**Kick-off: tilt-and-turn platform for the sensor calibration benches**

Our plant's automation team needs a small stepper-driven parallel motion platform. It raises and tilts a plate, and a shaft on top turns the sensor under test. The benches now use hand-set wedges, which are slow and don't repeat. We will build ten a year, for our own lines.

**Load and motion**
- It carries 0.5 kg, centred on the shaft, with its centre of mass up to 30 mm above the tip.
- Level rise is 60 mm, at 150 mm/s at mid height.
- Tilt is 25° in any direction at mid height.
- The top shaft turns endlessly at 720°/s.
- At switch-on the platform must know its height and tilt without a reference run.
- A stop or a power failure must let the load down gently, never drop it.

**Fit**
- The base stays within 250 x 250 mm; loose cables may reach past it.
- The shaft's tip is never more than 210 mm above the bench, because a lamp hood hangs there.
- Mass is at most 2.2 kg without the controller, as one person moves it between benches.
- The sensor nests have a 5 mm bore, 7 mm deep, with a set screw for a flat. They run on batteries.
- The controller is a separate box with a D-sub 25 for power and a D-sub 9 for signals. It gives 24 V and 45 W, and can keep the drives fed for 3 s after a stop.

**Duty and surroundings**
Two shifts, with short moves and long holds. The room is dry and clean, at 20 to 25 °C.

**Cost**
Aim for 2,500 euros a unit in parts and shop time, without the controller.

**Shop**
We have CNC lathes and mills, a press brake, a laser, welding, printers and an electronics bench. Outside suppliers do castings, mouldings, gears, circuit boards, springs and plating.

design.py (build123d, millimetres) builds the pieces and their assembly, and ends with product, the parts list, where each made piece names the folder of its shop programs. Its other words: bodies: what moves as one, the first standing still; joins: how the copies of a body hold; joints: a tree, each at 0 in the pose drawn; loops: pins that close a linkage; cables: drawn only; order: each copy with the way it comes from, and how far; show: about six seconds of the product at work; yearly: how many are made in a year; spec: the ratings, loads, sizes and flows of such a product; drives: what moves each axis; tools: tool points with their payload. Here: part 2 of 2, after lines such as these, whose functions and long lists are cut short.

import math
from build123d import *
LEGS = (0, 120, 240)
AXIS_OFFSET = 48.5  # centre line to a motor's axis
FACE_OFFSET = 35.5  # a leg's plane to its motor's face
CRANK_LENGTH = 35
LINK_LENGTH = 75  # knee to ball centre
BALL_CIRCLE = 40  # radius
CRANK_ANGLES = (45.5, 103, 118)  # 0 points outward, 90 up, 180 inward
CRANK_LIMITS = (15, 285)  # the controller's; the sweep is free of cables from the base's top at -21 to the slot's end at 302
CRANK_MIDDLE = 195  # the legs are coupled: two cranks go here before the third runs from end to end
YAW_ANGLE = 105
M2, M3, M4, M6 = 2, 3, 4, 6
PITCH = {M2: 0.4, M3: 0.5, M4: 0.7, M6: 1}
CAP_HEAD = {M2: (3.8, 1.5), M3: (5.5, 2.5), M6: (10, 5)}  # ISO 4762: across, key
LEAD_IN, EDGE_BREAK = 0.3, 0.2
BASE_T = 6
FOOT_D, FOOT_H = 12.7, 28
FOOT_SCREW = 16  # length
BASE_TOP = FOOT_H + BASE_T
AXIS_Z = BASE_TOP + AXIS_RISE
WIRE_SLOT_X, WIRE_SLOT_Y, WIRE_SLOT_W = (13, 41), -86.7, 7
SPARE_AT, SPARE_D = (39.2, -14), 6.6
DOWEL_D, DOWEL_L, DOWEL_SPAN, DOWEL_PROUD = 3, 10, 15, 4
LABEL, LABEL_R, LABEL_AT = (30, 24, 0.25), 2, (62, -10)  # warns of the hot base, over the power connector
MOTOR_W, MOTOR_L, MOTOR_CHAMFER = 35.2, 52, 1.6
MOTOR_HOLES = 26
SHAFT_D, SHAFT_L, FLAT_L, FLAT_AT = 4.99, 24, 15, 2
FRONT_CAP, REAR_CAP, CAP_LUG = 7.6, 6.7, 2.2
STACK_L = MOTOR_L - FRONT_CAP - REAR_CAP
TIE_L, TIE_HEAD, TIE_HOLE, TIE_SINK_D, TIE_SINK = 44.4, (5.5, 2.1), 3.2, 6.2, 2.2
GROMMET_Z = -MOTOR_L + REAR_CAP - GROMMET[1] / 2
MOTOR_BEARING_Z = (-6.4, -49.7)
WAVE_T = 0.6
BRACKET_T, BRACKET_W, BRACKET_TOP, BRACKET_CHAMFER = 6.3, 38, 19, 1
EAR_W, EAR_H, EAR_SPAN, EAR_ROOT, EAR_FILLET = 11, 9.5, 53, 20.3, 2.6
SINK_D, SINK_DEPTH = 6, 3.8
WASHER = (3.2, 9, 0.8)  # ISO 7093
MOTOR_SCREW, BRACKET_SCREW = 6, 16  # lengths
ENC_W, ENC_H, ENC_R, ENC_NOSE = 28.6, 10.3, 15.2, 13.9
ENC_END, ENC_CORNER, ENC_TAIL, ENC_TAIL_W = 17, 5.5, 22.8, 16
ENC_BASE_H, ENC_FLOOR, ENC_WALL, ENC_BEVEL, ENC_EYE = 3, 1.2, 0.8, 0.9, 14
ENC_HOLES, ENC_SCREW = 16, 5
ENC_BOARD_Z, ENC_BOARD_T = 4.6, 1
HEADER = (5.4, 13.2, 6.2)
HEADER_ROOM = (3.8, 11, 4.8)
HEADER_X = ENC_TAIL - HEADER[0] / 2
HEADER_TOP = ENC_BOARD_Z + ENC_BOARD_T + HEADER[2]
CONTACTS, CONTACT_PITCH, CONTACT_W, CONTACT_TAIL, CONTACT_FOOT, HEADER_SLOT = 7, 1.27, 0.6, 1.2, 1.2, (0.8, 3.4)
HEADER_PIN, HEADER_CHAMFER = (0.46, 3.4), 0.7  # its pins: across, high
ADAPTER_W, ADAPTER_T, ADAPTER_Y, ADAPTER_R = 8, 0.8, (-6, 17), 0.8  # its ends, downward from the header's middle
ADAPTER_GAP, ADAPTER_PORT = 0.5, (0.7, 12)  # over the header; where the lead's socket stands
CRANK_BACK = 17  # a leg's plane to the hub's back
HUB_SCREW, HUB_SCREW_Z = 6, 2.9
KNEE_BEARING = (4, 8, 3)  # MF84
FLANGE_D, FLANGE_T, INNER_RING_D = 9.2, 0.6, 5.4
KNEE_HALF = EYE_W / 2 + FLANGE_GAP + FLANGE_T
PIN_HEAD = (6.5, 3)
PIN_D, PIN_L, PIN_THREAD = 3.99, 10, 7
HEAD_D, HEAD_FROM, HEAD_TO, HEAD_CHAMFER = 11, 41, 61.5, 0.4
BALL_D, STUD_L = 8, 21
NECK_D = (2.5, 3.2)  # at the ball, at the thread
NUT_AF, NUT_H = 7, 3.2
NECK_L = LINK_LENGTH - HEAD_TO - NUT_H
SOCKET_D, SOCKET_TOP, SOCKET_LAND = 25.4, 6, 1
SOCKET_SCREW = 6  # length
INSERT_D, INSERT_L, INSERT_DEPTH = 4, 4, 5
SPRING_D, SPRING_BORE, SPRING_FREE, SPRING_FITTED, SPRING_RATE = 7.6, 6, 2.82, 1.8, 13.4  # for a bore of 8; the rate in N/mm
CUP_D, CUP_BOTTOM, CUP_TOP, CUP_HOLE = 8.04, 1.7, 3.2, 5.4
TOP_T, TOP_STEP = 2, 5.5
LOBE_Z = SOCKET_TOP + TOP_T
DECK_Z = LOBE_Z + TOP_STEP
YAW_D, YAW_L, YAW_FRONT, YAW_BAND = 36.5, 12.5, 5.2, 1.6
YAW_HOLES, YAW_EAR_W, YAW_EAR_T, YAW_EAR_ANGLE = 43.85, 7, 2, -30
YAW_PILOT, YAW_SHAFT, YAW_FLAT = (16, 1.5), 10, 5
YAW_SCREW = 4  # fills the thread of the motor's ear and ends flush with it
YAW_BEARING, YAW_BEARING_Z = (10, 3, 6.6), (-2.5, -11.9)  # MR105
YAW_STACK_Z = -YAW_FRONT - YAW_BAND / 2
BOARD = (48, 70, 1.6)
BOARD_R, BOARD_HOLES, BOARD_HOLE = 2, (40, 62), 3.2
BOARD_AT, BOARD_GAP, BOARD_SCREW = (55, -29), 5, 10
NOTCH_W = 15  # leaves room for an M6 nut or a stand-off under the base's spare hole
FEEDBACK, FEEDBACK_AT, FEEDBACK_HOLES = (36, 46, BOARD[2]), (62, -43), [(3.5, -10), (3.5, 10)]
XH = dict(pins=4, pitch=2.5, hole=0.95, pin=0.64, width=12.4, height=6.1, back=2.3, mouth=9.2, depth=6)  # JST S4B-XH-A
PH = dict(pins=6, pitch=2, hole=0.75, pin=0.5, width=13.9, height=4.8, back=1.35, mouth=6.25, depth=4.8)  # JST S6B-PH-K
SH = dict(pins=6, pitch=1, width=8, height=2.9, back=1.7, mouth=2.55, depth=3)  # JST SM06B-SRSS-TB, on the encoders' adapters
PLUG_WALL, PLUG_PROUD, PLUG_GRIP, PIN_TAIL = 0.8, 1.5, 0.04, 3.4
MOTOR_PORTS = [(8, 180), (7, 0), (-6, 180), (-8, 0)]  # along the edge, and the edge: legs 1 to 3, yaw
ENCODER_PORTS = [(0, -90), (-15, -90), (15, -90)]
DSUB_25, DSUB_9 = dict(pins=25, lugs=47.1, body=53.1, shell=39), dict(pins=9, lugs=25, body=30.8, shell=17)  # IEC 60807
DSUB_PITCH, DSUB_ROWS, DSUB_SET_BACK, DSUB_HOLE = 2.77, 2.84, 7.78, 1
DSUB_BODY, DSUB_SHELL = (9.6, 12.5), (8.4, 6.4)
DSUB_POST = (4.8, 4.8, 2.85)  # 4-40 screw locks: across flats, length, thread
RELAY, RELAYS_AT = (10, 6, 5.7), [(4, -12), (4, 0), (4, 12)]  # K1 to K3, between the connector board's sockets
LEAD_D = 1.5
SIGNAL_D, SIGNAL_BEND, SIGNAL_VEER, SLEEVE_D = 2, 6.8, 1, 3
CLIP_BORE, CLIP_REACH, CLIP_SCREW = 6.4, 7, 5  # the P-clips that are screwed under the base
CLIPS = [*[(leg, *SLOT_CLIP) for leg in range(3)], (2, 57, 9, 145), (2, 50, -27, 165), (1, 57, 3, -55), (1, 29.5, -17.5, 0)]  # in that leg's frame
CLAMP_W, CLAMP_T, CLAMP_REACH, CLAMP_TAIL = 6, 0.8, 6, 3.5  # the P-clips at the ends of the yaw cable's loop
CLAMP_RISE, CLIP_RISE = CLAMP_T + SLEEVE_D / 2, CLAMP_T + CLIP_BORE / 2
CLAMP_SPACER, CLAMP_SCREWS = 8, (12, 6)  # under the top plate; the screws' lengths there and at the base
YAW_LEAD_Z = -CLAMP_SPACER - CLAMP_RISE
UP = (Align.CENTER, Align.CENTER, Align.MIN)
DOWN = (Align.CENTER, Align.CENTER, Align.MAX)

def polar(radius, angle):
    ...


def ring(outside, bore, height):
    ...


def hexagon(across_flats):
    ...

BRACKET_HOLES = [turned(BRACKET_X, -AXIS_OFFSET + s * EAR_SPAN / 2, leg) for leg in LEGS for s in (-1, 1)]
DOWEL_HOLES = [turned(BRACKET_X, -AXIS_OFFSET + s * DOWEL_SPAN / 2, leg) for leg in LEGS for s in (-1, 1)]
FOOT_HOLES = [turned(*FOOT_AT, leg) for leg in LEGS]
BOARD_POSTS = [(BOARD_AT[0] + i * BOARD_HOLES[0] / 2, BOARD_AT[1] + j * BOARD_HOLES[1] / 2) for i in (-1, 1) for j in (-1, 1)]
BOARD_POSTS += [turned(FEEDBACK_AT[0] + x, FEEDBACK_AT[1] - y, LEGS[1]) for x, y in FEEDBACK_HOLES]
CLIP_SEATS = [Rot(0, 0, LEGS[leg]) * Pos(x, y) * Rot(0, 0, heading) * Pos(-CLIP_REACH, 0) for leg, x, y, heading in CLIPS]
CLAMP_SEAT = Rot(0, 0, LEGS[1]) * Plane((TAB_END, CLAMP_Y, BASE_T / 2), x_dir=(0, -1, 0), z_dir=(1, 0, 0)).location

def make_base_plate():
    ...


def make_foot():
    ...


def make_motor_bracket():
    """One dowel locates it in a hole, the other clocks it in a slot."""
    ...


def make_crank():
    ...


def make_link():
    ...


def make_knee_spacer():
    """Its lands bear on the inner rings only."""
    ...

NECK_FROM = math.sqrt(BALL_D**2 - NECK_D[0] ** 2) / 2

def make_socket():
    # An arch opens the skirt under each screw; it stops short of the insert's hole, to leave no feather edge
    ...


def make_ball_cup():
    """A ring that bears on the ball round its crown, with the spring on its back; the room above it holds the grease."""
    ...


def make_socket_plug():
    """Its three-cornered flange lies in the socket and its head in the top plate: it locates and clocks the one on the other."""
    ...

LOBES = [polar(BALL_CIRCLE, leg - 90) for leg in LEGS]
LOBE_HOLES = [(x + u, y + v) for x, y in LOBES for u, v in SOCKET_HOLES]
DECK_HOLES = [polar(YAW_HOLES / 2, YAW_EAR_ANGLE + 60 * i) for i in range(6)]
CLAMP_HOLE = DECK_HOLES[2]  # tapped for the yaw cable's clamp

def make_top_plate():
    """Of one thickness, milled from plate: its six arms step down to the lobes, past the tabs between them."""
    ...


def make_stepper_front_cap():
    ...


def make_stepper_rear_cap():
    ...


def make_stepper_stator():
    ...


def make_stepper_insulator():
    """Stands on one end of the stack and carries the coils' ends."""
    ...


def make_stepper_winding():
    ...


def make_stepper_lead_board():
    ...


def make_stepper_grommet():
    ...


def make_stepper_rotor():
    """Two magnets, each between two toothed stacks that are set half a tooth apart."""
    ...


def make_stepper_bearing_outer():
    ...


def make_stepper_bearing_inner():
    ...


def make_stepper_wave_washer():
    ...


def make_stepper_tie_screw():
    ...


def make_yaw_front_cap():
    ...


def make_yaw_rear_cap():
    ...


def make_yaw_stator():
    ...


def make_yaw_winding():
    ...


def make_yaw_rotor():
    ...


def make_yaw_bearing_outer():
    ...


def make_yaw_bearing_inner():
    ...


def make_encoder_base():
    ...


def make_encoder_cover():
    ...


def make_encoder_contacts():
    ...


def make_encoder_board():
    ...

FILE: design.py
def make_encoder_header():
    """Two rows of seven contacts; the rib keys the plug."""
    with BuildPart() as header:
        with Locations((HEADER_X, 0, HEADER_TOP)):
            Box(*HEADER, align=DOWN)
            chamfer(header.edges().filter_by(Axis.Z), HEADER_CHAMFER)
            Box(*HEADER_ROOM, align=DOWN, mode=Mode.SUBTRACT)
            with Locations((-HEADER_ROOM[0] / 2, 0)):
                Box(0.8, 1.2, HEADER_ROOM[2], align=DOWN)
        with Locations((ENC_TAIL, 0, HEADER_TOP - HEADER[2])):
            with GridLocations(0, CONTACT_PITCH, 1, CONTACTS):
                Box(HEADER_SLOT[0], CONTACT_W, HEADER_SLOT[1], align=UP, mode=Mode.SUBTRACT)
        add(make_encoder_contacts(), mode=Mode.SUBTRACT)
    return header.part


def make_encoder_hub():
    """The sleeve that grips the shaft, and the patterned rotor."""
    with BuildPart() as hub:
        with Locations((0, 0, ENC_BASE_H)):
            Cylinder(4.5, ENC_H - ENC_BASE_H - 0.2, align=UP)
        with Locations((0, 0, ENC_BOARD_Z + ENC_BOARD_T + 0.5)):
            Cylinder(11, 0.6, align=UP)
            Cylinder(ENC_EYE / 2 - 0.3, ENC_H - ENC_BOARD_Z - ENC_BOARD_T - 0.7, align=UP)
        with BuildSketch():
            Circle(SHAFT_D / 2)
            with Locations((-FLAT_AT, 0)):
                Rectangle(SHAFT_D, SHAFT_D, align=(Align.MAX, Align.CENTER), mode=Mode.SUBTRACT)
        extrude(amount=ENC_H, mode=Mode.SUBTRACT)
    return hub.part


# The adapter lies face down over the header: its x points outward, its y down.
ADAPTER = Pos(HEADER_X, 0, HEADER_TOP + ADAPTER_GAP + ADAPTER_T) * Rot(180, 0, 0)
ADAPTER_SOCKET = Pos(*ADAPTER_PORT, ADAPTER_T) * Rot(0, 0, 90)


def adapter_outline():
    with BuildSketch() as sketch:
        with Locations((0, sum(ADAPTER_Y) / 2)):
            RectangleRounded(ADAPTER_W, ADAPTER_Y[1] - ADAPTER_Y[0], ADAPTER_R)
    return sketch.sketch


def make_encoder_adapter():
    """Takes the encoder's supply and bus from its header to the lead's socket; its back, toward the crank, is bare."""
    with BuildPart() as board:
        extrude(adapter_outline(), ADAPTER_T)
    return board.part


def make_encoder_plug():
    """The header's board-mount mate, which stands on the adapter; the groove keys it."""
    high = ADAPTER_GAP + HEADER_ROOM[2]
    with BuildPart() as plug:
        Box(HEADER_ROOM[0], HEADER_ROOM[1] + PLUG_GRIP, high, align=UP)
        chamfer(plug.edges().group_by(Axis.Z)[-1], LEAD_IN)
        with Locations((-HEADER_ROOM[0] / 2, 0)):
            Box(0.9, 1.3, high, align=UP, mode=Mode.SUBTRACT)
        with Locations((0, 0, high)):
            with GridLocations(CONTACT_PITCH, CONTACT_PITCH, 2, CONTACTS):
                Box(HEADER_PIN[0], HEADER_PIN[0], HEADER_PIN[1], align=DOWN, mode=Mode.SUBTRACT)
    return plug.part


# ================================================================ boards: parts stand on +z, a socket's mouth faces its -y
def port(board, set_back, along, edge):
    """Where the middle of a socket's row of pins stands, with its mouth flush with that edge."""
    half = board[1] / 2 if edge % 180 == 0 else board[0] / 2
    return Rot(0, 0, edge) * Pos(along, set_back - half, board[2])


def pin_row(kind):
    return [((i - (kind["pins"] - 1) / 2) * kind["pitch"], 0) for i in range(kind["pins"])]


def dsub_pins(kind):
    """Along the edge, in the two rows by turns."""
    return [((i - kind["pins"] // 2) * DSUB_PITCH / 2, -DSUB_ROWS * (i % 2)) for i in range(kind["pins"])]


def dsub_lugs(kind):
    return [(s * kind["lugs"] / 2, -DSUB_ROWS) for s in (-1, 1)]


MOTOR_SOCKETS, MOTOR_DSUB = [port(BOARD, XH["mouth"], *p) for p in MOTOR_PORTS], port(BOARD, DSUB_SET_BACK, 0, 90)
SIGNAL_SOCKETS, SIGNAL_DSUB = [port(FEEDBACK, PH["mouth"], *p) for p in ENCODER_PORTS], port(FEEDBACK, DSUB_SET_BACK, 0, 90)
BOARD_CORNERS = [(i * BOARD_HOLES[0] / 2, j * BOARD_HOLES[1] / 2) for i in (-1, 1) for j in (-1, 1)]
NOTCH_AT = (SPARE_AT[0] - BOARD_AT[0], BOARD_AT[1] - SPARE_AT[1])


def connector_outline():
    with BuildSketch() as sketch:
        RectangleRounded(*BOARD[:2], BOARD_R)
        with Locations((NOTCH_AT[0] - NOTCH_W / 2, NOTCH_AT[1])):
            SlotCenterToCenter(NOTCH_W, NOTCH_W, mode=Mode.SUBTRACT)
    return sketch.sketch


def feedback_outline():
    with BuildSketch() as sketch:
        RectangleRounded(*FEEDBACK[:2], BOARD_R)
    return sketch.sketch


def bare_board(outline, screws, kind, sockets, dsub, dsub_port):
    rows = [(place, pin_row(kind), kind["hole"]) for place in sockets]
    with BuildPart() as board:
        extrude(outline, BOARD[2])
        with Locations(*screws):
            Hole(BOARD_HOLE / 2)
        for place, pins, d in rows + [(dsub_port, dsub_pins(dsub), DSUB_HOLE), (dsub_port, dsub_lugs(dsub), BOARD_HOLE)]:
            with Locations(*[place * Pos(*pin) for pin in pins]):
                Hole(d / 2)
    return board.part


def make_connector_board():
    """Joins the four motors to the controller, and carries the three relays that brake the cranks."""
    return bare_board(connector_outline(), BOARD_CORNERS, XH, MOTOR_SOCKETS, DSUB_25, MOTOR_DSUB)


def make_feedback_board():
    """Joins the three encoders to the controller."""
    return bare_board(feedback_outline(), FEEDBACK_HOLES, PH, SIGNAL_SOCKETS, DSUB_9, SIGNAL_DSUB)


def plug_body(kind, proud=0, grip=0):
    """A crimp housing with its keying rib, from the socket's floor outward."""
    with BuildPart() as body:
        with Locations((0, kind["depth"] - kind["mouth"], PLUG_WALL)):
            Box(kind["width"] - 2 * PLUG_WALL + grip, kind["depth"] + proud, kind["height"] - 2 * PLUG_WALL, align=(Align.CENTER, Align.MAX, Align.MIN))
            Box(kind["pitch"], kind["depth"] + proud, kind["height"] - PLUG_WALL, align=(Align.CENTER, Align.MAX, Align.MIN))
    return body.part


def wire_socket(kind):
    with BuildPart() as socket:
        with Locations((0, kind["back"])):
            Box(kind["width"], kind["back"] + kind["mouth"], kind["height"], align=(Align.CENTER, Align.MAX, Align.MIN))
        add(plug_body(kind), mode=Mode.SUBTRACT)
        if "pin" in kind:
            with Locations(*pin_row(kind)):
                Cylinder(kind["pin"] / 2, PIN_TAIL, align=DOWN)
    return socket.part


def make_motor_socket():
    return wire_socket(XH)


def make_signal_socket():
    return wire_socket(PH)


def make_adapter_socket():
    return wire_socket(SH)


def make_adapter_plug():
    return plug_body(SH, PLUG_PROUD, PLUG_GRIP)


def make_motor_plug():
    return plug_body(XH, PLUG_PROUD, PLUG_GRIP)


def make_signal_plug():
    return plug_body(PH, PLUG_PROUD, PLUG_GRIP)


def dsub_connector(kind):
    (high, long), middle = DSUB_SHELL, DSUB_BODY[1] / 2
    with BuildPart() as dsub:
        with Locations((0, -DSUB_SET_BACK)):
            Box(kind["body"], *DSUB_BODY, align=(Align.CENTER, Align.MIN, Align.MIN))
        with BuildSketch(Plane.XZ.offset(DSUB_SET_BACK)) as shell:
            with Locations((0, middle)):
                Trapezoid(kind["shell"] + 1, high, 80, rotation=180)
            fillet(shell.vertices(), 2.5)
            offset(amount=-0.5, mode=Mode.SUBTRACT)
            with Locations(*[(x, middle + DSUB_ROWS / 2 + y) for x, y in dsub_pins(kind)]):
                Circle(0.5)
        extrude(amount=long)
        with BuildSketch(Plane.XZ.offset(DSUB_SET_BACK)):
            with Locations(*[(x, middle) for x, _ in dsub_lugs(kind)]):
                add(hexagon(DSUB_POST[0]))
                Circle(DSUB_POST[2] / 2, mode=Mode.SUBTRACT)
        extrude(amount=DSUB_POST[1])
        with Locations(*dsub_pins(kind)):
            Cylinder(0.3, PIN_TAIL, align=DOWN)
        with Locations(*dsub_lugs(kind)):
            Cylinder(1.4, PIN_TAIL, align=DOWN)
    return dsub.part


def make_controller_connector():
    return dsub_connector(DSUB_25)


def make_feedback_connector():
    return dsub_connector(DSUB_9)


def make_board_spacer():
    return ring(6, BOARD_HOLE, BOARD_GAP)


def make_clamp_spacer():
    return ring(CLAMP_W, BOARD_HOLE, CLAMP_SPACER)


def make_relay():
    with BuildPart() as relay:
        Box(*RELAY, align=UP)
        chamfer(relay.edges().group_by(Axis.Z)[-1], LEAD_IN)
    return relay.part


def p_clip(bore, reach):
    """Lies on z = 0 with its screw at the origin; the cables run along y."""
    rise = CLAMP_T + bore / 2
    with BuildPart() as clip:
        with BuildSketch(Plane.XZ):
            with Locations((-CLAMP_TAIL, 0)):
                Rectangle(CLAMP_TAIL + reach, 2 * CLAMP_T, align=(Align.MIN, Align.MIN))
            with Locations((reach, rise)):
                Circle(rise)
                Circle(bore / 2, mode=Mode.SUBTRACT)
        extrude(amount=CLAMP_W / 2, both=True)
        Hole(BOARD_HOLE / 2)
    return clip.part


def make_cable_clamp():
    return p_clip(SLEEVE_D, CLAMP_REACH)


def make_cable_clip():
    return p_clip(CLIP_BORE, CLIP_REACH)


# ================================================================ standard parts
def cap_screw(d, length):
    across, key = CAP_HEAD[d]
    with BuildPart() as screw:
        Cylinder(across / 2, d, align=UP)
        chamfer(screw.edges().group_by(Axis.Z)[-1], d / 10)
        Cylinder(d / 2, length, align=DOWN)
        chamfer(screw.edges().group_by(Axis.Z)[0], 0.6 * PITCH[d])
        extrude(Pos(0, 0, d) * hexagon(key), -0.55 * d, mode=Mode.SUBTRACT)
    return screw.part


def button_screw(length):
    with BuildPart() as screw:
        with BuildSketch(Plane.XZ):
            with BuildLine():
                Polyline((1.2, 1.65), (0, 1.65), (0, -length), (1.2, -length), (M3 / 2, LEAD_IN - length), (M3 / 2, 0), (2.85, 0), (2.85, 0.3))
                RadiusArc((2.85, 0.3), (1.2, 1.65), -3.2)
            make_face()
        revolve(axis=Axis.Z)
        extrude(Pos(0, 0, 1.65) * hexagon(2), -1.1, mode=Mode.SUBTRACT)
    return screw.part


def make_knee_screw():
    with BuildPart() as screw:
        Cylinder(PIN_HEAD[0] / 2, PIN_HEAD[1], align=UP)
        chamfer(screw.edges().group_by(Axis.Z)[-1], LEAD_IN)
        Cylinder(PIN_D / 2, PIN_L, align=DOWN)
        chamfer(screw.edges().group_by(Axis.Z)[0], EDGE_BREAK)
        Cylinder(M3 / 2, PIN_L + PIN_THREAD, align=DOWN)
        chamfer(screw.edges().group_by(Axis.Z)[0], LEAD_IN)
        extrude(Pos(0, 0, PIN_HEAD[1]) * hexagon(2), -2, mode=Mode.SUBTRACT)
    return screw.part


def make_knee_bearing_outer():
    _, outside, width = KNEE_BEARING
    with BuildPart() as part:
        Cylinder(outside / 2, width, align=DOWN)
        Cylinder(FLANGE_D / 2, FLANGE_T, align=DOWN)
        Hole(INNER_RING_D / 2 + 0.05)
        with Locations((0, 0, 0), (0, 0, -width)):
            Cylinder(outside / 2 - 0.45, 0.5, mode=Mode.SUBTRACT)
    return part.part


def make_knee_bearing_inner():
    bore, _, width = KNEE_BEARING
    with BuildPart() as part:
        Cylinder(INNER_RING_D / 2, width, align=DOWN)
        Hole(bore / 2)
    return part.part


def make_ball_stud():
    """A whole, polished ball on a tapered neck."""
    with BuildPart() as stud:
        Sphere(BALL_D / 2)
        with Locations((0, 0, -NECK_L)):
            Cone(NECK_D[1] / 2, NECK_D[0] / 2, NECK_L - NECK_FROM, align=UP)
            Cylinder(M4 / 2, STUD_L - NECK_L, align=DOWN)
        chamfer(stud.edges().group_by(Axis.Z)[0], LEAD_IN)
    return stud.part


def make_preload_spring():
    return ring(SPRING_D, SPRING_BORE, SPRING_FITTED)


def make_lock_nut():
    with BuildPart() as nut:
        Cylinder(NUT_AF * 0.58, NUT_H, align=UP)
        chamfer(nut.edges().filter_by(GeomType.CIRCLE), 0.5)
        extrude(hexagon(NUT_AF), NUT_H, mode=Mode.INTERSECT)
        Hole(M4 / 2)
    return nut.part


def make_insert():
    with BuildPart() as insert:
        Cylinder(INSERT_D / 2, INSERT_L, align=DOWN)
        Hole(M3 / 2)
    return insert.part


def make_dowel():
    with BuildPart() as dowel:
        Cylinder(DOWEL_D / 2, DOWEL_L, align=UP)
        chamfer(dowel.edges().filter_by(GeomType.CIRCLE), LEAD_IN)
    return dowel.part


def make_bracket_washer():
    return ring(WASHER[1], WASHER[0], WASHER[2])


def make_hot_label():
    with BuildPart() as label:
        with BuildSketch():
            RectangleRounded(*LABEL[:2], LABEL_R)
        extrude(amount=LABEL[2])
    return label.part


def at(place, x=0, y=0, z=0):
    return [round(v, 4) for v in (place * Pos(x, y, z)).position]


def way(place, x=0, y=0, z=1):
    return [round(b - a, 4) for a, b in zip(place.position, (place * Pos(x, y, z)).position)]


FLIP = Rot(180, 0, 0)
LEG_FRAMES = [Rot(0, 0, leg) for leg in LEGS]
# A drive's frame lies in its leg's plane: x outward, y up, z along the shaft.
DRIVES = [Rot(0, 0, leg) * Plane((0, -AXIS_OFFSET, AXIS_Z), x_dir=(0, -1, 0), z_dir=(-1, 0, 0)).location for leg in LEGS]
KNEES = [drive * Pos(*polar(CRANK_LENGTH, angle)) for drive, angle in zip(DRIVES, CRANK_ANGLES)]


def link_angles():
    """Swings the links until their balls lie as far apart as the sockets."""
    angles, side = [90.0] * 3, BALL_CIRCLE * math.sqrt(3)
    for _ in range(80):
        balls = [(knee * Pos(*polar(LINK_LENGTH, a))).position for knee, a in zip(KNEES, angles)]
        excess = [(balls[k - 1] - balls[k - 2]).length - side for k in range(3)]
        angles = [a + math.degrees((sum(excess) - 2 * e) / 2 / LINK_LENGTH) for a, e in zip(angles, excess)]
    return angles


LINKS = [knee * Rot(0, 0, angle) for knee, angle in zip(KNEES, link_angles())]
STUDS = [link * Pos(LINK_LENGTH, 0, 0) * Rot(0, 90, 0) for link in LINKS]
BALLS = [stud.position for stud in STUDS]
PLATFORM = Plane(sum(BALLS, Vector()) / 3, x_dir=BALLS[1] - BALLS[2], z_dir=(BALLS[1] - BALLS[0]).cross(BALLS[2] - BALLS[0])).location
SOCKETS = [PLATFORM * Pos(*lobe) for lobe in LOBES]
MOTORS = [drive * Pos(0, 0, -FACE_OFFSET) for drive in DRIVES]
ROTORS = [motor * Rot(0, 0, angle) for motor, angle in zip(MOTORS, CRANK_ANGLES)]
ENCODERS = [motor * Pos(0, 0, BRACKET_T) for motor in MOTORS]
ADAPTERS = [encoder * ADAPTER for encoder in ENCODERS]
CRANKS = [rotor * Pos(0, 0, FACE_OFFSET - CRANK_BACK) for rotor in ROTORS]
YAW = PLATFORM * Pos(0, 0, DECK_Z - TOP_T)
BOARD_PLACE = Pos(*BOARD_AT, FOOT_H - BOARD_GAP) * FLIP
FEEDBACK_PLACE = LEG_FRAMES[1] * Pos(*FEEDBACK_AT, FOOT_H - BOARD_GAP) * FLIP
PORTS = [(XH, BOARD_PLACE * place) for place in MOTOR_SOCKETS] + [(PH, FEEDBACK_PLACE * place) for place in SIGNAL_SOCKETS]
CLIP_PLACES = [Pos(0, 0, FOOT_H) * seat * FLIP for seat in CLIP_SEATS]
CLAMPS = [YAW * Pos(*CLAMP_HOLE, -CLAMP_SPACER) * FLIP, Pos(0, 0, FOOT_H) * CLAMP_SEAT]
MOTOR_CORNERS = [(i * MOTOR_HOLES / 2, j * MOTOR_HOLES / 2) for i in (-1, 1) for j in (-1, 1)]
EYE_FACES = [knee * side * Pos(0, 0, KNEE_HALF) for knee in KNEES for side in (Location(), FLIP)]

if __name__ == "__main__":
    foot, dowel, bracket, washer = make_foot(), make_dowel(), make_motor_bracket(), make_bracket_washer()
    front_cap, rear_cap, stator, rotor = make_stepper_front_cap(), make_stepper_rear_cap(), make_stepper_stator(), make_stepper_rotor()
    insulator, winding, lead_board, grommet = make_stepper_insulator(), make_stepper_winding(), make_stepper_lead_board(), make_stepper_grommet()
    motor_outer, motor_inner, wave, tie = make_stepper_bearing_outer(), make_stepper_bearing_inner(), make_stepper_wave_washer(), make_stepper_tie_screw()
    enc_base, enc_cover, enc_board = make_encoder_base(), make_encoder_cover(), make_encoder_board()
    enc_header, enc_contacts, enc_hub, enc_plug = make_encoder_header(), make_encoder_contacts(), make_encoder_hub(), make_encoder_plug()
    adapter, adapter_socket, adapter_plug = make_encoder_adapter(), make_adapter_socket(), make_adapter_plug()
    crank, link, spacer, knee_screw = make_crank(), make_link(), make_knee_spacer(), make_knee_screw()
    knee_outer, knee_inner, stud, nut = make_knee_bearing_outer(), make_knee_bearing_inner(), make_ball_stud(), make_lock_nut()
    socket, cup, spring, plug, insert = make_socket(), make_ball_cup(), make_preload_spring(), make_socket_plug(), make_insert()
    yaw_outer, yaw_inner, board_spacer = make_yaw_bearing_outer(), make_yaw_bearing_inner(), make_board_spacer()
    motor_socket, motor_plug, signal_socket, signal_plug = make_motor_socket(), make_motor_plug(), make_signal_socket(), make_signal_plug()
    foot_screw, bracket_screw, motor_screw = cap_screw(M6, FOOT_SCREW), cap_screw(M3, BRACKET_SCREW), cap_screw(M3, MOTOR_SCREW)
    enc_screw, hub_screw, board_screw = cap_screw(M2, ENC_SCREW), cap_screw(M3, HUB_SCREW), cap_screw(M3, BOARD_SCREW)
    socket_screw, yaw_screw, clip_screw = button_screw(SOCKET_SCREW), button_screw(YAW_SCREW), button_screw(CLIP_SCREW)
    clip, clamp, relay = make_cable_clip(), make_cable_clamp(), make_relay()

    assembly = Compound(children=[
        Pos(0, 0, FOOT_H) * make_base_plate(),  # Base plate-1
        *[Pos(*p) * foot for p in FOOT_HOLES],  # Foot
        *[Pos(*p, BASE_TOP) * foot_screw for p in FOOT_HOLES],  # Foot screw
        Pos(*LABEL_AT, BASE_TOP) * make_hot_label(),  # Hot label-1
        *[Pos(*p, BASE_TOP + DOWEL_PROUD - DOWEL_L) * dowel for p in DOWEL_HOLES],  # Dowel
        *[m * bracket for m in MOTORS],  # Motor bracket
        *[Pos(*p, BASE_TOP + EAR_H) * washer for p in BRACKET_HOLES],  # Bracket washer
        *[Pos(*p, BASE_TOP + EAR_H + WASHER[2]) * bracket_screw for p in BRACKET_HOLES],  # Bracket screw
        *[m * Pos(*p, BRACKET_T - SINK_DEPTH) * motor_screw for m in MOTORS for p in MOTOR_CORNERS],  # Motor screw, thread lock
        *[m * front_cap for m in MOTORS],  # Stepper front cap
        *[m * stator for m in MOTORS],  # Stepper stator
        *[m * rear_cap for m in MOTORS],  # Stepper rear cap
        *[m * end * insulator for m in MOTORS for end in (Pos(0, 0, -FRONT_CAP), Pos(0, 0, REAR_CAP - MOTOR_L) * FLIP)],  # Stepper insulator
        *[m * Pos(0, 0, -FRONT_CAP - STACK_L / 2) * winding for m in MOTORS],  # Stepper winding
        *[m * lead_board for m in MOTORS],  # Stepper lead board
        *[m * grommet for m in MOTORS],  # Stepper grommet
        *[m * Pos(*p, TIE_SINK - MOTOR_L) * FLIP * tie for m in MOTORS for p in MOTOR_CORNERS],  # Stepper tie screw
        *[m * Pos(0, 0, MOTOR_BEARING_Z[1] - WAVE_T) * wave for m in MOTORS],  # Stepper wave washer
        *[m * Pos(0, 0, z) * motor_outer for m in MOTORS for z in MOTOR_BEARING_Z],  # Stepper bearing outer ring
        *[m * Pos(0, 0, z) * motor_inner for m in MOTORS for z in MOTOR_BEARING_Z],  # Stepper bearing inner ring
        *[r * rotor for r in ROTORS],  # Stepper rotor
        *[e * enc_base for e in ENCODERS],  # Encoder base
        *[e * Pos(0, s * ENC_HOLES / 2, ENC_FLOOR) * enc_screw for e in ENCODERS for s in (-1, 1)],  # Encoder screw
        *[e * enc_cover for e in ENCODERS],  # Encoder cover
        *[e * enc_board for e in ENCODERS],  # Encoder board
        *[e * enc_header for e in ENCODERS],  # Encoder header
        *[e * enc_contacts for e in ENCODERS],  # Encoder contacts
        *[a * adapter for a in ADAPTERS],  # Encoder adapter
        *[a * Pos(0, 0, ADAPTER_T) * enc_plug for a in ADAPTERS],  # Encoder plug
        *[a * ADAPTER_SOCKET * adapter_socket for a in ADAPTERS],  # Adapter socket
        *[a * ADAPTER_SOCKET * adapter_plug for a in ADAPTERS],  # Adapter plug
        *[r * Pos(0, 0, BRACKET_T) * enc_hub for r in ROTORS],  # Encoder hub
        *[c * crank for c in CRANKS],  # Crank
        *[c * Pos(-FLAT_AT - HUB_SCREW, 0, HUB_SCREW_Z) * Rot(0, -90, 0) * hub_screw for c in CRANKS],  # Hub screw, thread lock
        *[k * Pos(0, 0, KNEE_HALF) * knee_screw for k in KNEES],  # Knee screw
        *[k * spacer for k in KNEES],  # Knee spacer
        *[f * knee_inner for f in EYE_FACES],  # Knee bearing inner ring
        *[f * knee_outer for f in EYE_FACES],  # Knee bearing outer ring
        *[k * link for k in LINKS],  # Link
        *[s * stud for s in STUDS],  # Ball stud
        *[s * Pos(0, 0, HEAD_TO - LINK_LENGTH) * nut for s in STUDS],  # Lock nut
        *[s * socket for s in SOCKETS],  # Socket
        *[s * cup for s in SOCKETS],  # Ball cup
        *[s * Pos(0, 0, CUP_TOP) * spring for s in SOCKETS],  # Preload spring
        *[s * plug for s in SOCKETS],  # Socket plug
        *[PLATFORM * Pos(*p, SOCKET_TOP) * insert for p in LOBE_HOLES],  # Insert
        *[PLATFORM * Pos(*p, LOBE_Z) * socket_screw for p in LOBE_HOLES],  # Socket screw, thread lock
        PLATFORM * make_top_plate(),  # Top plate-1
        *[PLATFORM * Pos(*p, DECK_Z) * yaw_screw for p in DECK_HOLES[::3]],  # Yaw motor screw, thread lock
        YAW * make_yaw_front_cap(),  # Yaw motor front cap-1
        YAW * make_yaw_stator(),  # Yaw motor stator-1
        YAW * make_yaw_rear_cap(),  # Yaw motor rear cap-1
        YAW * Pos(0, 0, YAW_STACK_Z) * make_yaw_winding(),  # Yaw motor winding-1
        *[YAW * Pos(0, 0, z) * yaw_outer for z in YAW_BEARING_Z],  # Yaw bearing outer ring
        *[YAW * Pos(0, 0, z) * yaw_inner for z in YAW_BEARING_Z],  # Yaw bearing inner ring
        YAW * Rot(0, 0, YAW_ANGLE) * make_yaw_rotor(),  # Yaw motor rotor-1
        BOARD_PLACE * make_connector_board(),  # Connector board-1
        FEEDBACK_PLACE * make_feedback_board(),  # Feedback board-1
        *[Pos(*p, FOOT_H - BOARD_GAP) * board_spacer for p in BOARD_POSTS],  # Board spacer
        *[Pos(*p, FOOT_H - BOARD_GAP - BOARD[2]) * FLIP * board_screw for p in BOARD_POSTS],  # Board screw
        *[place * motor_socket for kind, place in PORTS if kind is XH],  # Motor socket
        *[place * motor_plug for kind, place in PORTS if kind is XH],  # Motor plug
        *[place * signal_socket for kind, place in PORTS if kind is PH],  # Signal socket
        *[place * signal_plug for kind, place in PORTS if kind is PH],  # Signal plug
        BOARD_PLACE * MOTOR_DSUB * make_controller_connector(),  # Controller connector-1
        *[BOARD_PLACE * Pos(*p, BOARD[2]) * relay for p in RELAYS_AT],  # Relay
        FEEDBACK_PLACE * SIGNAL_DSUB * make_feedback_connector(),  # Feedback connector-1
        *[place * clip for place in CLIP_PLACES],  # Cable clip
        *[place * Pos(0, 0, 2 * CLAMP_T) * clip_screw for place in CLIP_PLACES],  # Clip screw, thread lock
        *[place * clamp for place in CLAMPS],  # Cable clamp
        YAW * Pos(*CLAMP_HOLE, -CLAMP_SPACER) * make_clamp_spacer(),  # Clamp spacer-1
        CLAMPS[0] * Pos(0, 0, 2 * CLAMP_T) * button_screw(CLAMP_SCREWS[0]),  # Upper clamp screw, thread lock-1
        CLAMPS[1] * Pos(0, 0, 2 * CLAMP_T) * button_screw(CLAMP_SCREWS[1]),  # Lower clamp screw, thread lock-1
    ])

# ================================================================ leads
LEAD_COLOURS = ("#e0356b", "#10a886", "#141416", "#1a6fd0")  # red B+, green A-, black A+, blue B-
LEAD_PINS = (2, 0, 1, 3)  # their places in the plug
LEAD_LOOP = (0, 3, 5)  # how much higher each motor's leads stand over it
GROMMET_X = FACE_OFFSET - GROMMET_Z
MOTOR_TOP = AXIS_Z + MOTOR_W / 2
UNDER = FOOT_H - CLIP_RISE  # the height of the runs under the base, which keep clear of the cranks' sweep


def beside(leg, *points):
    """Points in one leg's frame, with their heights over the runs'."""
    return [at(LEG_FRAMES[leg], x, y, UNDER + z) for x, y, z in points]


def through_clip(index, across, sense=1):
    return [at(CLIP_PLACES[index], CLIP_REACH + across, sense * end * CLAMP_W / 2, CLIP_RISE) for end in (-1.4, 0, 1.4)]


BUNCH, BESIDE_BUNCH, PAIR = 1.2, -1.8, 1.2  # from the middle of a clip: a motor's four leads, the cable beside them, one of two cables
MOTOR_RUNS = [
    beside(0, (28, -87, 2), (21, -79, -2), (25, -73, -4.5), (39.5, -73.5, -5.5)),
    beside(1, (29, -87.5, 2.5), (22, -83.5, 0.3), (14, -81, 0)) + through_clip(1, -1.3, -1) + beside(0, (73, 36, -0.5), (73.5, 25, -3), (68, 18, -5)),
    beside(2, (31, -82, 1), (29, -72, 1.5), (40, -54, 1.5)) + through_clip(4, BUNCH) + through_clip(3, BUNCH) + beside(0, (-15, -68, 0), (-9, -76.5, 0))
    + through_clip(0, BUNCH) + beside(0, (22, -77.5, 1.8), (38, -75, 1.5), (55, -75, -3)),
]
OUT_OF_SLOT = [(18.7, -85.7, 4.5), (14.5, -83, 0.7)]
SIGNAL_RUNS = [
    beside(0, *OUT_OF_SLOT) + through_clip(0, BESIDE_BUNCH, -1) + beside(0, (-11, -79.5, 0), (-18.5, -69, 0)) + through_clip(3, BESIDE_BUNCH, -1)
    + through_clip(4, BESIDE_BUNCH, -1) + beside(2, (46, -50, -3), (30, -60, -3), (23, -73, 1), (16, -78, 0.5)) + through_clip(2, PAIR, -1)
    + beside(1, (75, 27, 0), (68, 14, 0)) + through_clip(5, -PAIR) + beside(1, (38, -3, 0), (30, -8, 0)) + through_clip(6, -PAIR)
    + beside(1, (28.5, -34, -2), (34, -42, -4.5)),
    beside(1, (20, -85.3, -2), (24, -78, -5.5), (28, -65, -5), (35, -58.5, -5)),
    beside(2, *OUT_OF_SLOT) + through_clip(2, BESIDE_BUNCH, -1) + beside(1, (78, 27, 0), (70.3, 12.5, 0)) + through_clip(5, PAIR)
    + beside(1, (39, -5.5, 0), (32.3, -9.5, 0)) + through_clip(6, PAIR) + beside(1, (34, -27, -3.5)),
]

YAW_ARCH = [(7, 96, 146), (8.5, 116, 100)]
YAW_RUN = (beside(1, (92, -67, -6), (85, -70.5, -9), (71, -74.5, -3), (20, -77.8, -0.5)) + through_clip(1, 1.65, -1)
           + beside(0, (69, 35, 0), (69.5, 26, -1), (64.5, 20.5, -2.5), (53, 17, -5)))


def headings(points, start, end):
    """Between its ends a cable heads from one neighbour to the next."""
    ways = [Vector(start)] + [(b - p).normalized() + (p - a).normalized() for a, p, b in zip(points, points[1:], points[2:])] + [Vector(end)]
    return [w.normalized() for w in ways]


def cable(d, finish, stations, start, end):
    """A cable through (body, point) stations."""
    points = [Vector(p) for _, p in stations]
    return {"d": d, "finish": finish, "through": [[body, [round(v, 2) for v in p], [round(v, 3) for v in w]] for (body, _), p, w in zip(stations, points, headings(points, start, end))]}


def bundled(run, before, after, side, d, wire):
    """The points of one of four leads that lie two by two along a run, without twisting."""
    middle, points = [Vector(p) for p in (before, *run, after)], []
    for p, w in list(zip(middle, headings(middle, side, side)))[1:-1]:
        side = (side - w * side.dot(w)).normalized()
        points.append(Plane(p, side, w).from_local_coords(polar(0.75 * d, 45 + 90 * wire)))
    return points


def plug_entry(index, across=0):
    """Where a wire goes into one of the boards' plugs, and its way there."""
    kind, place = PORTS[index]
    return at(place, across, -kind["mouth"] - PLUG_PROUD, kind["height"] / 2), way(place, 0, 1, 0)


def motor_lead(leg, wire):
    """Out of the grommet side by side, over the motor's outer side, then bunched down the slot and under the base to the board."""
    lane, loop = wire - 1.5, LEAD_LOOP[leg]
    over = [(GROMMET_X, -AXIS_OFFSET - 1.6 * lane, MOTOR_TOP - 1.2),
            (80.5 + 0.6 * lane, -51 - 1.5 * lane, MOTOR_TOP + 5 + loop),
            (74 + 1.2 * lane, -57 - 1.2 * lane, MOTOR_TOP + 5.5 + loop),
            (66.5 + 1.8 * lane, -64.7 - 0.4 * lane, MOTOR_TOP + 2.3 + loop / 3),
            (61 + 1.8 * lane, -68.3, MOTOR_TOP - 5)]
    down = [(61, -68.3, MOTOR_TOP - 5), (49.5, -75, BASE_TOP + 11.5), (41.5, -83.5, BASE_TOP + 4.5), (36, WIRE_SLOT_Y, BASE_TOP - BASE_T / 2)]
    before, *run = [at(LEG_FRAMES[leg], *p) for p in down] + MOTOR_RUNS[leg]
    entry, heading = plug_entry(leg, pin_row(XH)[LEAD_PINS[wire]][0])
    points = [at(LEG_FRAMES[leg], *p) for p in over] + bundled(run, before, entry, Vector(way(LEG_FRAMES[leg], 1, 0, 0)), LEAD_D, (1, 2, 0, 3)[wire]) + [entry]
    return cable(LEAD_D, LEAD_COLOURS[wire] + " plastic", [("frame", p) for p in points], (0, 0, 1), heading)


def encoder_cable(leg):
    # Outward from the adapter's plug, 2 or more behind the knee's boss, and down the wire slot
    port = ADAPTERS[0] * ADAPTER_SOCKET
    x, y, z = at(port, 0, -SH["mouth"] - PLUG_PROUD, SH["height"] / 2)
    over = [(x, y, z)] + [(x + SIGNAL_VEER, WIRE_SLOT_Y + SIGNAL_BEND - v, z - SIGNAL_BEND + u) for u, v in (polar(SIGNAL_BEND, a) for a in (0, 30, 60, 90))]
    entry, heading = plug_entry(len(MOTOR_PORTS) + leg)
    points = [at(LEG_FRAMES[leg], *p) for p in over] + SIGNAL_RUNS[leg] + [entry]
    return cable(SIGNAL_D, "#b8b8b8 plastic", [("frame", p) for p in points], way(LEG_FRAMES[leg], 0, -1, 0), heading)


def yaw_cable():
    # The four leads lie in a springy nylon sleeve, clamped under the top plate and at the base's rear edge
    # The 195 between the clamps arch over the second motor: in every allowed pose 15 or more from the links, and bent to a radius of 25 or more
    upper = [at(YAW, CLAMP_REACH, y, YAW_LEAD_Z) for y in (YAW_D / 2 - 2, CLAMP_HOLE[1] + CLAMP_W / 2, CLAMP_HOLE[1] + 4 * CLAMP_W)]
    lower = [at(CLAMPS[1], CLAMP_REACH, y, CLAMP_RISE) for y in (-2 * CLAMP_W, -CLAMP_W / 2, CLAMP_W / 2, CLAMP_W)]
    entry, heading = plug_entry(3)
    return cable(SLEEVE_D, "black plastic", [("platform", p) for p in upper] + [("frame", p) for p in YAW_ARCH + lower + YAW_RUN + [entry]], way(YAW, 0, 1, 0), heading)


# ================================================================ the product
def copies(piece, each=1, leg=0):
    """The copies of a piece that belong to one leg."""
    return [f"{piece}-{leg * each + i + 1}" for i in range(each)]


def thread(male, d, start, end):
    return {"male": male, "d": d, "pitch": PITCH[d], "from": start, "to": end}


def made(folder, material, finish, *threads):
    return {"folder": folder, "material": material, "finish": finish, **({"threads": list(threads)} if threads else {})}


def bought(name, material, finish, grams, *threads):
    return {"bought": name, "material": material, "finish": finish, "grams": grams, **({"threads": list(threads)} if threads else {})}


def put(pieces, direction, travel):
    return {"put": pieces, "from": direction, "travel": travel}


ALUMINIUM, ACETAL, STAINLESS, STEEL = "aluminium 6061-T6", "acetal (POM)", "stainless steel 303", "bearing steel 100Cr6"
STEPPER = "stepper motor NEMA 14, 14HS20-1504S, 1.8 deg, 1.5 A, 0.4 N m"
YAW_MOTOR = "stepper motor NEMA 14 round, 14HR05-0504S, 0.9 deg, 0.5 A, 0.07 N m"
ENCODER = "absolute encoder AMT203-V, 12 bit SPI, 5 V 8 mA"
KNEE_BALLS = "flanged ball bearing MF84ZZ 4 x 8 x 3"
CAP_BLACK, STACK_BLACK, CAP_GREY = "#2a2a2d paint", "#222123 paint", "#77777d paint"
STEPPER_PARTS = {"Stepper front cap": 1, "Stepper stator": 1, "Stepper rear cap": 1, "Stepper insulator": 2, "Stepper winding": 1, "Stepper lead board": 1,
                 "Stepper grommet": 1, "Stepper tie screw": 4, "Stepper wave washer": 1, "Stepper bearing outer ring": 2, "Stepper bearing inner ring": 2, "Stepper rotor": 1}
YAW_FIXED = ["Yaw motor front cap-1", "Yaw motor stator-1", "Yaw motor rear cap-1", "Yaw motor winding-1", *copies("Yaw bearing outer ring", 2)]
YAW_TURNING = ["Yaw motor rotor-1", *copies("Yaw bearing inner ring", 2)]
NORMAL = way(PLATFORM)


def leg_bodies(k):
    return {f"crank {k + 1}": [c for piece, each in (("Crank", 1), ("Hub screw, thread lock", 1), ("Stepper rotor", 1), ("Stepper bearing inner ring", 2), ("Encoder hub", 1),
                                                     ("Knee screw", 1), ("Knee spacer", 1), ("Knee bearing inner ring", 2)) for c in copies(piece, each, k)],
            f"link {k + 1}": [c for piece, each in (("Link", 1), ("Knee bearing outer ring", 2), ("Ball stud", 1), ("Lock nut", 1)) for c in copies(piece, each, k)]}


def pose(*angles):
    """The cranks' joint values for these crank angles."""
    return {f"crank {k + 1}": a - CRANK_ANGLES[k] for k, a in enumerate(angles)}


def leg_joints(k):
    # The cranks of a parallel robot don't reach every mix of their ranges. The controller allows the mixes that keep each ball within 45 degrees:
    # all level heights, and 30 degrees of tilt or more in any direction at mid height. Each range is given as it is with the other cranks out of its way.
    others = {name: value for name, value in pose(*[CRANK_MIDDLE] * 3).items() if name != f"crank {k + 1}"}
    return [{"name": f"crank {k + 1}", "type": "hinge", "on": "frame", "moves": f"crank {k + 1}", "at": at(DRIVES[k]), "axis": way(DRIVES[k]),
             "range": [limit - CRANK_ANGLES[k] for limit in CRANK_LIMITS], "after": others},
            {"name": f"knee {k + 1}", "type": "hinge", "on": f"crank {k + 1}", "moves": f"link {k + 1}", "at": at(KNEES[k]), "axis": way(KNEES[k])}]


def leg_joins(k):
    n = k + 1
    return [[f"Encoder cover-{n}", f"Encoder base-{n}", "snap"], [f"Encoder plug-{n}", f"Encoder header-{n}", "press"], [f"Encoder hub-{n}", f"Stepper rotor-{n}", "press"],
            *[[f"{piece}-{n}", f"Encoder adapter-{n}", "solder"] for piece in ("Encoder plug", "Adapter socket")], [f"Adapter plug-{n}", f"Adapter socket-{n}", "press"],
            *[[c, "Base plate-1", "press"] for c in copies("Dowel", 2, k)],
            *[[c, f"Link-{n}", "glue"] for c in copies("Knee bearing outer ring", 2, k)],
            *[[c, f"Socket-{n}", "press"] for c in copies("Insert", 3, k)]]


def drive_steps(k):
    # The stepper and the encoder each come as one unit; their parts are put in one step.
    n, out = k + 1, way(DRIVES[k])
    return [{"group": f"drive {n}", "steps": [
                {"put": [c for piece, each in STEPPER_PARTS.items() for c in copies(piece, each, k)]},
                put([f"Motor bracket-{n}"], out, 30),
                put(copies("Motor screw, thread lock", 4, k), out, 30),
                put([f"Encoder base-{n}"], out, 25),
                put(copies("Encoder screw", 2, k), out, 25),
                put([f"Encoder {part}-{n}" for part in ("cover", "board", "header", "contacts", "hub")], out, 25),
                put([f"Crank-{n}"], out, 15),
                put([f"Hub screw, thread lock-{n}"], way(CRANKS[k], -1, 0, 0), 15)]},
            put([f"@drive {n}"], [0, 0, 1], 60),
            put(copies("Bracket washer", 2, k), [0, 0, 1], 40),
            put(copies("Bracket screw", 2, k), [0, 0, 1], 45),
            {"group": f"adapter {n}", "steps": [
                {"put": [f"Encoder adapter-{n}"]},
                put([f"Encoder plug-{n}", f"Adapter socket-{n}"], way(ADAPTERS[k]), 10),
                put([f"Adapter plug-{n}"], way(ADAPTERS[k], 1, 0, 0), 8)]},
            put([f"@adapter {n}"], out, 8)]


def leg_steps(k):
    """A leg is built aside, and screwed under the top plate on the bench, one at a time."""
    n, out, along = k + 1, way(DRIVES[k]), way(STUDS[k])
    upright = {"at": at(STUDS[k]), "axis": list(Vector(along).cross(Vector(NORMAL)).normalized()), "angle": Vector(along).get_angle(Vector(NORMAL))}
    bearings = list(zip(copies("Knee bearing outer ring", 2, k), copies("Knee bearing inner ring", 2, k)))
    return [{"group": f"ball joint {n}", "steps": [
                {"put": [f"Socket-{n}"]},
                put(copies("Insert", 3, k), NORMAL, 10),
                {**put([f"Ball stud-{n}"], NORMAL, 35), "turn": upright},
                put([f"Lock nut-{n}"], way(STUDS[k], z=-1), 15)]},
            {"group": f"leg {n}", "steps": [
                {"put": [f"Link-{n}"]},
                put(list(bearings[1]), way(DRIVES[k], z=-1), 10),
                put([f"Knee spacer-{n}"], out, 10),
                put(list(bearings[0]), out, 10),
                put([f"@ball joint {n}"], along, 20),
                *[put([f"{piece}-{n}"], NORMAL, 10) for piece in ("Ball cup", "Preload spring", "Socket plug")]]}]


def top_steps():
    below = way(PLATFORM, z=-1)
    legs = [step for k in range(3) for step in (put([f"@leg {k + 1}"], below, 10), put(copies("Socket screw, thread lock", 3, k), NORMAL, 15))]
    return [{"put": YAW_FIXED + YAW_TURNING}, put(["Top plate-1"], NORMAL, 20), put(copies("Yaw motor screw, thread lock", 2), NORMAL, 15),
            *[put([c], below, 20) for c in ("Clamp spacer-1", "Cable clamp-1", "Upper clamp screw, thread lock-1")], *legs]


BOARD_PARTS = {"Connector board-1": [*copies("Motor socket", 4), *copies("Relay", 3), "Controller connector-1"], "Feedback board-1": [*copies("Signal socket", 3), "Feedback connector-1"]}
BOARD_SOCKETS = copies("Motor socket", 4) + copies("Signal socket", 3)
BOARD_PLUGS = copies("Motor plug", 4) + copies("Signal plug", 3)

product = {
    "name": "Three-legged stepper motion platform, a parallel robot",
    "yearly": 10,
    "pieces": {
        "Base plate": made("base_plate", ALUMINIUM, "aluminium"),
        "Foot": made("foot", STAINLESS, "stainless steel"),
        "Motor bracket": made("motor_bracket", ALUMINIUM, "aluminium"),
        "Crank": made("crank", ALUMINIUM, "aluminium"),
        "Link": made("link", ALUMINIUM, "aluminium"),
        "Knee spacer": made("knee_spacer", STAINLESS, "stainless steel"),
        "Socket": made("socket", ACETAL, "white plastic"),
        "Socket plug": made("socket_plug", ACETAL, "white plastic"),
        "Ball cup": made("ball_cup", ACETAL, "white plastic"),
        "Top plate": made("top_plate", "brass C260", "bronze"),
        "Connector board": made("connector_board", "FR4", "green plastic"),
        "Feedback board": made("feedback_board", "FR4", "green plastic"),
        "Encoder adapter": made("encoder_adapter", "FR4", "black plastic"),
        "Foot screw": {"bought": f"ISO4762 M6x{FOOT_SCREW}", "finish": "stainless steel"},
        "Bracket screw": {"bought": f"ISO4762 M3x{BRACKET_SCREW}", "finish": "stainless steel"},
        "Motor screw, thread lock": {"bought": f"ISO4762 M3x{MOTOR_SCREW}", "finish": "blackened steel"},
        "Encoder screw": {"bought": f"ISO4762 M2x{ENC_SCREW}", "finish": "blackened steel"},
        "Hub screw, thread lock": {"bought": f"ISO4762 M3x{HUB_SCREW}", "finish": "stainless steel"},
        "Board screw": {"bought": f"ISO4762 M3x{BOARD_SCREW}", "finish": "stainless steel"},
        "Socket screw, thread lock": {"bought": f"ISO7380 M3x{SOCKET_SCREW}", "finish": "stainless steel"},
        "Yaw motor screw, thread lock": {"bought": f"ISO7380 M3x{YAW_SCREW}", "finish": "stainless steel"},
        "Upper clamp screw, thread lock": {"bought": f"ISO7380 M3x{CLAMP_SCREWS[0]}", "finish": "stainless steel"},
        "Lower clamp screw, thread lock": {"bought": f"ISO7380 M3x{CLAMP_SCREWS[1]}", "finish": "stainless steel"},
        "Clip screw, thread lock": {"bought": f"ISO7380 M3x{CLIP_SCREW}", "finish": "stainless steel"},
        "Preload spring": bought(f"crest-to-crest wave spring Smalley CM08-L1, free length {SPRING_FREE}, {SPRING_RATE} N/mm", "stainless spring steel 301", "stainless steel", 0.09),
        "Lock nut": {"bought": "ISO4032 M4", "finish": "zinc steel"},
        "Dowel": {"bought": f"ISO2338 {DOWEL_D}x{DOWEL_L}"},
        "Insert": {"bought": f"INSERT M3x{INSERT_L}"},
        "Bracket washer": bought("large washer ISO 7093 M3", "stainless steel 304", "stainless steel", 0.35),
        "Board spacer": bought("nylon spacer 6 x 3.2 x 5", "PA6", "white plastic", 0.1),
        "Knee screw": bought("precision shoulder screw 4 x 10, M3, thread lock", STAINLESS, "stainless steel", 2.1, thread(True, M3, [0, 0, -PIN_L], [0, 0, -PIN_L - PIN_THREAD])),
        "Knee bearing outer ring": bought(KNEE_BALLS, STEEL, "steel", 0.45),
        "Knee bearing inner ring": bought(KNEE_BALLS, STEEL, "steel", 0.2),
        "Ball stud": bought("hardened and polished ball stud 8 mm, M4", "alloy steel 42CrMo4", "blackened steel", 3.4, thread(True, M4, [0, 0, -NECK_L], [0, 0, -STUD_L])),
        "Stepper front cap": bought(STEPPER, "aluminium A380", CAP_BLACK, 17, *[thread(False, M3, [*p, 0], [*p, -FRONT_CAP]) for p in MOTOR_CORNERS]),
        "Stepper stator": bought(STEPPER, "electrical steel M400-50A", STACK_BLACK, 165),
        "Stepper rear cap": bought(STEPPER, "aluminium A380", CAP_BLACK, 13),
        "Stepper insulator": bought(STEPPER, "PBT-GF30", "white plastic", 1),
        "Stepper winding": bought(STEPPER, "copper", "copper", 48),
        "Stepper lead board": bought(STEPPER, "FR4", "green plastic", 0.2),
        "Stepper grommet": bought(STEPPER, "PA6", "#d9d9e2 plastic", 0.1),
        "Stepper tie screw": bought(STEPPER, "bolt steel 23MnB4", "zinc steel", 2.7, thread(True, M3, [0, 0, 8 - TIE_L], [0, 0, -TIE_L])),
        "Stepper wave washer": bought(STEPPER, "spring steel", "blackened steel", 0.1),
        "Stepper bearing outer ring": bought(STEPPER, STEEL, "steel", 1.7),
        "Stepper bearing inner ring": bought(STEPPER, STEEL, "steel", 0.7),
        "Stepper rotor": bought(STEPPER, "electrical steel M400-50A", "steel", 80),
        "Yaw motor front cap": bought(YAW_MOTOR, "aluminium A380", CAP_GREY, 6, *[thread(False, M3, [*p, 0], [*p, -YAW_EAR_T]) for p in DECK_HOLES[::3]]),
        "Yaw motor stator": bought(YAW_MOTOR, "electrical steel M400-50A", "#101012 paint", 14),
        "Yaw motor rear cap": bought(YAW_MOTOR, "aluminium A380", CAP_GREY, 5.5),
        "Yaw motor winding": bought(YAW_MOTOR, "copper", "copper", 10),
        "Yaw bearing outer ring": bought(YAW_MOTOR, STEEL, "steel", 0.7),
        "Yaw bearing inner ring": bought(YAW_MOTOR, STEEL, "steel", 0.3),
        "Yaw motor rotor": bought(YAW_MOTOR, "electrical steel M400-50A", "steel", 12.5),
        "Encoder base": bought("mounting base of the AMT20 kit", "PC", "black plastic", 1.9),
        "Encoder cover": bought(ENCODER, "zinc", "#a9bcc0 paint", 10.5),
        "Encoder board": bought(ENCODER, "FR4", "#5c6a3c plastic", 1.8),
        "Encoder header": bought(ENCODER, "PBT-GF30", "#26262e plastic", 0.5),
        "Encoder contacts": bought(ENCODER, "phosphor bronze", "tin", 0.1),
        "Encoder hub": bought(ENCODER, "PC", "black plastic", 1),
        "Encoder plug": bought("board-mount socket Samtec SFM-107-02-L-D, 2 x 7 at 1.27", "PBT-GF30", "black plastic", 0.3),
        "Adapter socket": bought("socket JST SM06B-SRSS-TB, 1 A", "PA6", "#d8d0b8 plastic", 0.1),
        "Adapter plug": bought("crimp plug JST SHR-06V-S, 1 A", "PBT-GF30", "white plastic", 0.05),
        "Motor socket": bought("socket JST S4B-XH-A, 3 A", "PA6", "white plastic", 0.7),
        "Motor plug": bought("crimp plug JST XHP-4, 3 A", "PA6", "white plastic", 0.5),
        "Signal socket": bought("socket JST S6B-PH-K, 2 A", "PA6", "white plastic", 0.5),
        "Signal plug": bought("crimp plug JST PHR-6, 2 A", "PA6", "white plastic", 0.3),
        "Controller connector": bought("D-sub 25 connector, right angle, with screw locks, 5 A", "PBT-GF30", "zinc steel", 14),
        "Feedback connector": bought("D-sub 9 connector, right angle, with screw locks, 5 A", "PBT-GF30", "zinc steel", 8),
        "Cable clip": bought("nylon P-clip for a 6.4 mm bundle, 6 wide", "PA6", "white plastic", 0.2),
        "Cable clamp": bought("P-clip for 3 mm cable, 6 wide", "aluminium 5052-H32", "aluminium", 0.3),
        "Clamp spacer": bought("aluminium spacer 6 x 3.2 x 8", ALUMINIUM, "aluminium", 0.4),
        "Relay": bought("signal relay, two changeover contacts, 2 A, 24 V coil, surface mount", "PBT-GF30", "black plastic", 0.8),
        "Hot label": bought("printed label 30 x 24, self-adhesive: HOT - switch off and let cool before carrying", "PC", "#f2c21a plastic", 0.2),
    },
    "bodies": {
        "frame": ["Base plate-1"],
        **leg_bodies(0), **leg_bodies(1), **leg_bodies(2),
        "platform": ["Top plate-1", *copies("Socket", 3), *copies("Ball cup", 3), *copies("Preload spring", 3), *copies("Socket plug", 3), *copies("Insert", 9),
                     *copies("Socket screw, thread lock", 9), *copies("Yaw motor screw, thread lock", 2), *YAW_FIXED, "Clamp spacer-1", "Cable clamp-1", "Upper clamp screw, thread lock-1"],
        "yaw rotor": YAW_TURNING,
    },
    "joins": [
        *leg_joins(0), *leg_joins(1), *leg_joins(2),
        ["Hot label-1", "Base plate-1", "glue"],
        *[[c, board, "solder"] for board, parts in BOARD_PARTS.items() for c in parts],
        # The plugs hold by their friction locks and come off by hand
        *[[plug, socket, "press"] for plug, socket in zip(BOARD_PLUGS, BOARD_SOCKETS)],
    ],
    "joints": [
        *leg_joints(0), *leg_joints(1), *leg_joints(2),
        # Each ball swings BALL_SWING all round its socket's axis; the linkage sets its angle, so no range is listed
        {"name": "ball 1", "type": "ball", "on": "link 1", "moves": "platform", "at": at(STUDS[0]), "axis": way(STUDS[0])},
        {"name": "yaw", "type": "hinge", "on": "platform", "moves": "yaw rotor", "at": at(YAW), "axis": NORMAL},
    ],
    "loops": [{"type": "ball", "between": [f"link {k + 1}", "platform"], "at": at(STUDS[k]), "axis": way(STUDS[k])} for k in (1, 2)],
    "drives": [
        *[{"joint": f"crank {n}", "by": [f"Stepper stator-{n}", f"Stepper rotor-{n}"], "rated": 0.3, "peak": 0.4, "speed": 360} for n in (1, 2, 3)],
        {"joint": "yaw", "by": ["Yaw motor stator-1", "Yaw motor rotor-1"], "rated": 0.045, "peak": 0.07, "speed": 720},
    ],
    "tools": [{"on": "Yaw motor rotor-1", "at": at(YAW, z=YAW_SHAFT), "payload_kg": 0.5}],
    # The controller is a box of its own. Two screened cables reach the platform: 22 AWG twisted pairs for the motors, and one for the feedback.
    # 24 V, 4 A, fused, with a buffer of 150 J (3 s at full current): four chopper drivers, by the D-sub 25.
    #   Steppers 1 to 3: 1.5 A a phase, through relays K1 to K3 (2 A contacts) and four 24 AWG leads each, on J1 to J3 (3 A contacts).
    #   Yaw motor: 0.5 A a phase, four 28 AWG leads in a sleeve to J4; it has no encoder, and counts its steps from where it starts.
    #   Full current (42 W in all) flows only to speed up and to brake. A standstill takes 70% (21 W, 0.28 N m a crank), and none when parked;
    #   the controller keeps the root mean square over ten minutes to 75%. At 25 C the motors then stay under 65 C and the base under 57 C.
    # 24 V, 0.5 A, three brake outputs, by the D-sub 25: each holds one of K1 to K3 in. A relay that drops shorts its stepper's windings.
    #   That damps with 0.09 N m at most and holds nothing, so the platform is parked under power: level, with the cranks at bottom dead centre (282).
    #   Stop button (category 1) or sagging supply: the controller parks it within 2 s; the button's timed relay then cuts drivers and brake outputs.
    #   A driver's fault drops its own relay only: the other two cranks follow its encoder down at up to 20 rad/s and keep the plate level.
    #   With the knees inward, as it works, no neck then reaches its funnel; a knee that stands outward lands on the base with up to 0.09 J.
    #   There is no holding brake: if all three drives are lost at once, a tilted full load tips on to the funnels with up to 0.1 J.
    # 5 V, 0.1 A, from the controller's regulator, left on at a stop, by the D-sub 9:
    #   Encoders 1 to 3: 8 mA each, one screened six-core cable each from its adapter to the feedback board's J1 to J3; one SPI bus, and a chip select each.
    "cables": [*[motor_lead(leg, wire) for leg in range(3) for wire in range(4)], *[encoder_cable(leg) for leg in range(3)], yaw_cable()],
    "order": [
        {"put": ["Base plate-1"]},
        put(copies("Dowel", 6), [0, 0, 1], 15),
        put(copies("Foot", 3), [0, 0, -1], 10),
        put(copies("Foot screw", 3), [0, 0, 1], 25),
        put(["Hot label-1"], [0, 0, 1], 15),
        *[{"group": board.lower(), "steps": [{"put": [board]}, put(parts, [0, 0, -1], 10)]} for board, parts in BOARD_PARTS.items()],
        put(copies("Board spacer", len(BOARD_POSTS)), [0, 0, -1], 30),
        *[put([f"@{board.lower()}"], [0, 0, -1], 30) for board in BOARD_PARTS],
        put(copies("Board screw", len(BOARD_POSTS)), [0, 0, -1], 30),
        *drive_steps(0), *drive_steps(1), *drive_steps(2),
        *leg_steps(0), *leg_steps(1), *leg_steps(2),
        {"group": "top", "steps": top_steps()},
        # The top is held by its yaw motor; each hanging link is swung to its crank and pinned in turn.
        put(["@top"], [0, 0, 1], 40),
        *[put([f"Knee screw-{k + 1}"], way(DRIVES[k]), 22) for k in range(3)],
        *[put([c], way(CLAMPS[1]), 15) for c in ("Cable clamp-2", "Lower clamp screw, thread lock-1")],
        *[put([plug], way(place, 0, -1, 0), 8) for plug, (_, place) in zip(BOARD_PLUGS, PORTS)],
        put(copies("Cable clip", len(CLIPS)), [0, 0, -1], 15),
        put(copies("Clip screw, thread lock", len(CLIPS)), [0, 0, -1], 15),
    ],
    "show": [
        {"move": pose(120, 120, 120), "seconds": 0.9},
        {"move": {**pose(240, 240, 240), "yaw": 180}, "seconds": 1.2},
        {"move": {**pose(160, 160, 160), "yaw": 360}, "seconds": 0.8},
        {"move": {**pose(180, 148, 148), "yaw": 450}, "seconds": 0.6},
        {"move": {**pose(148, 180, 148), "yaw": 540}, "seconds": 0.6},
        {"move": {**pose(148, 148, 180), "yaw": 630}, "seconds": 0.6},
        {"move": {**pose(120, 120, 120), "yaw": 720}, "seconds": 0.7},
        {"move": pose(*CRANK_ANGLES), "seconds": 0.8},
    ],
    "spec": {"grams": 1780, "volts": 24, "watts": 45},
}
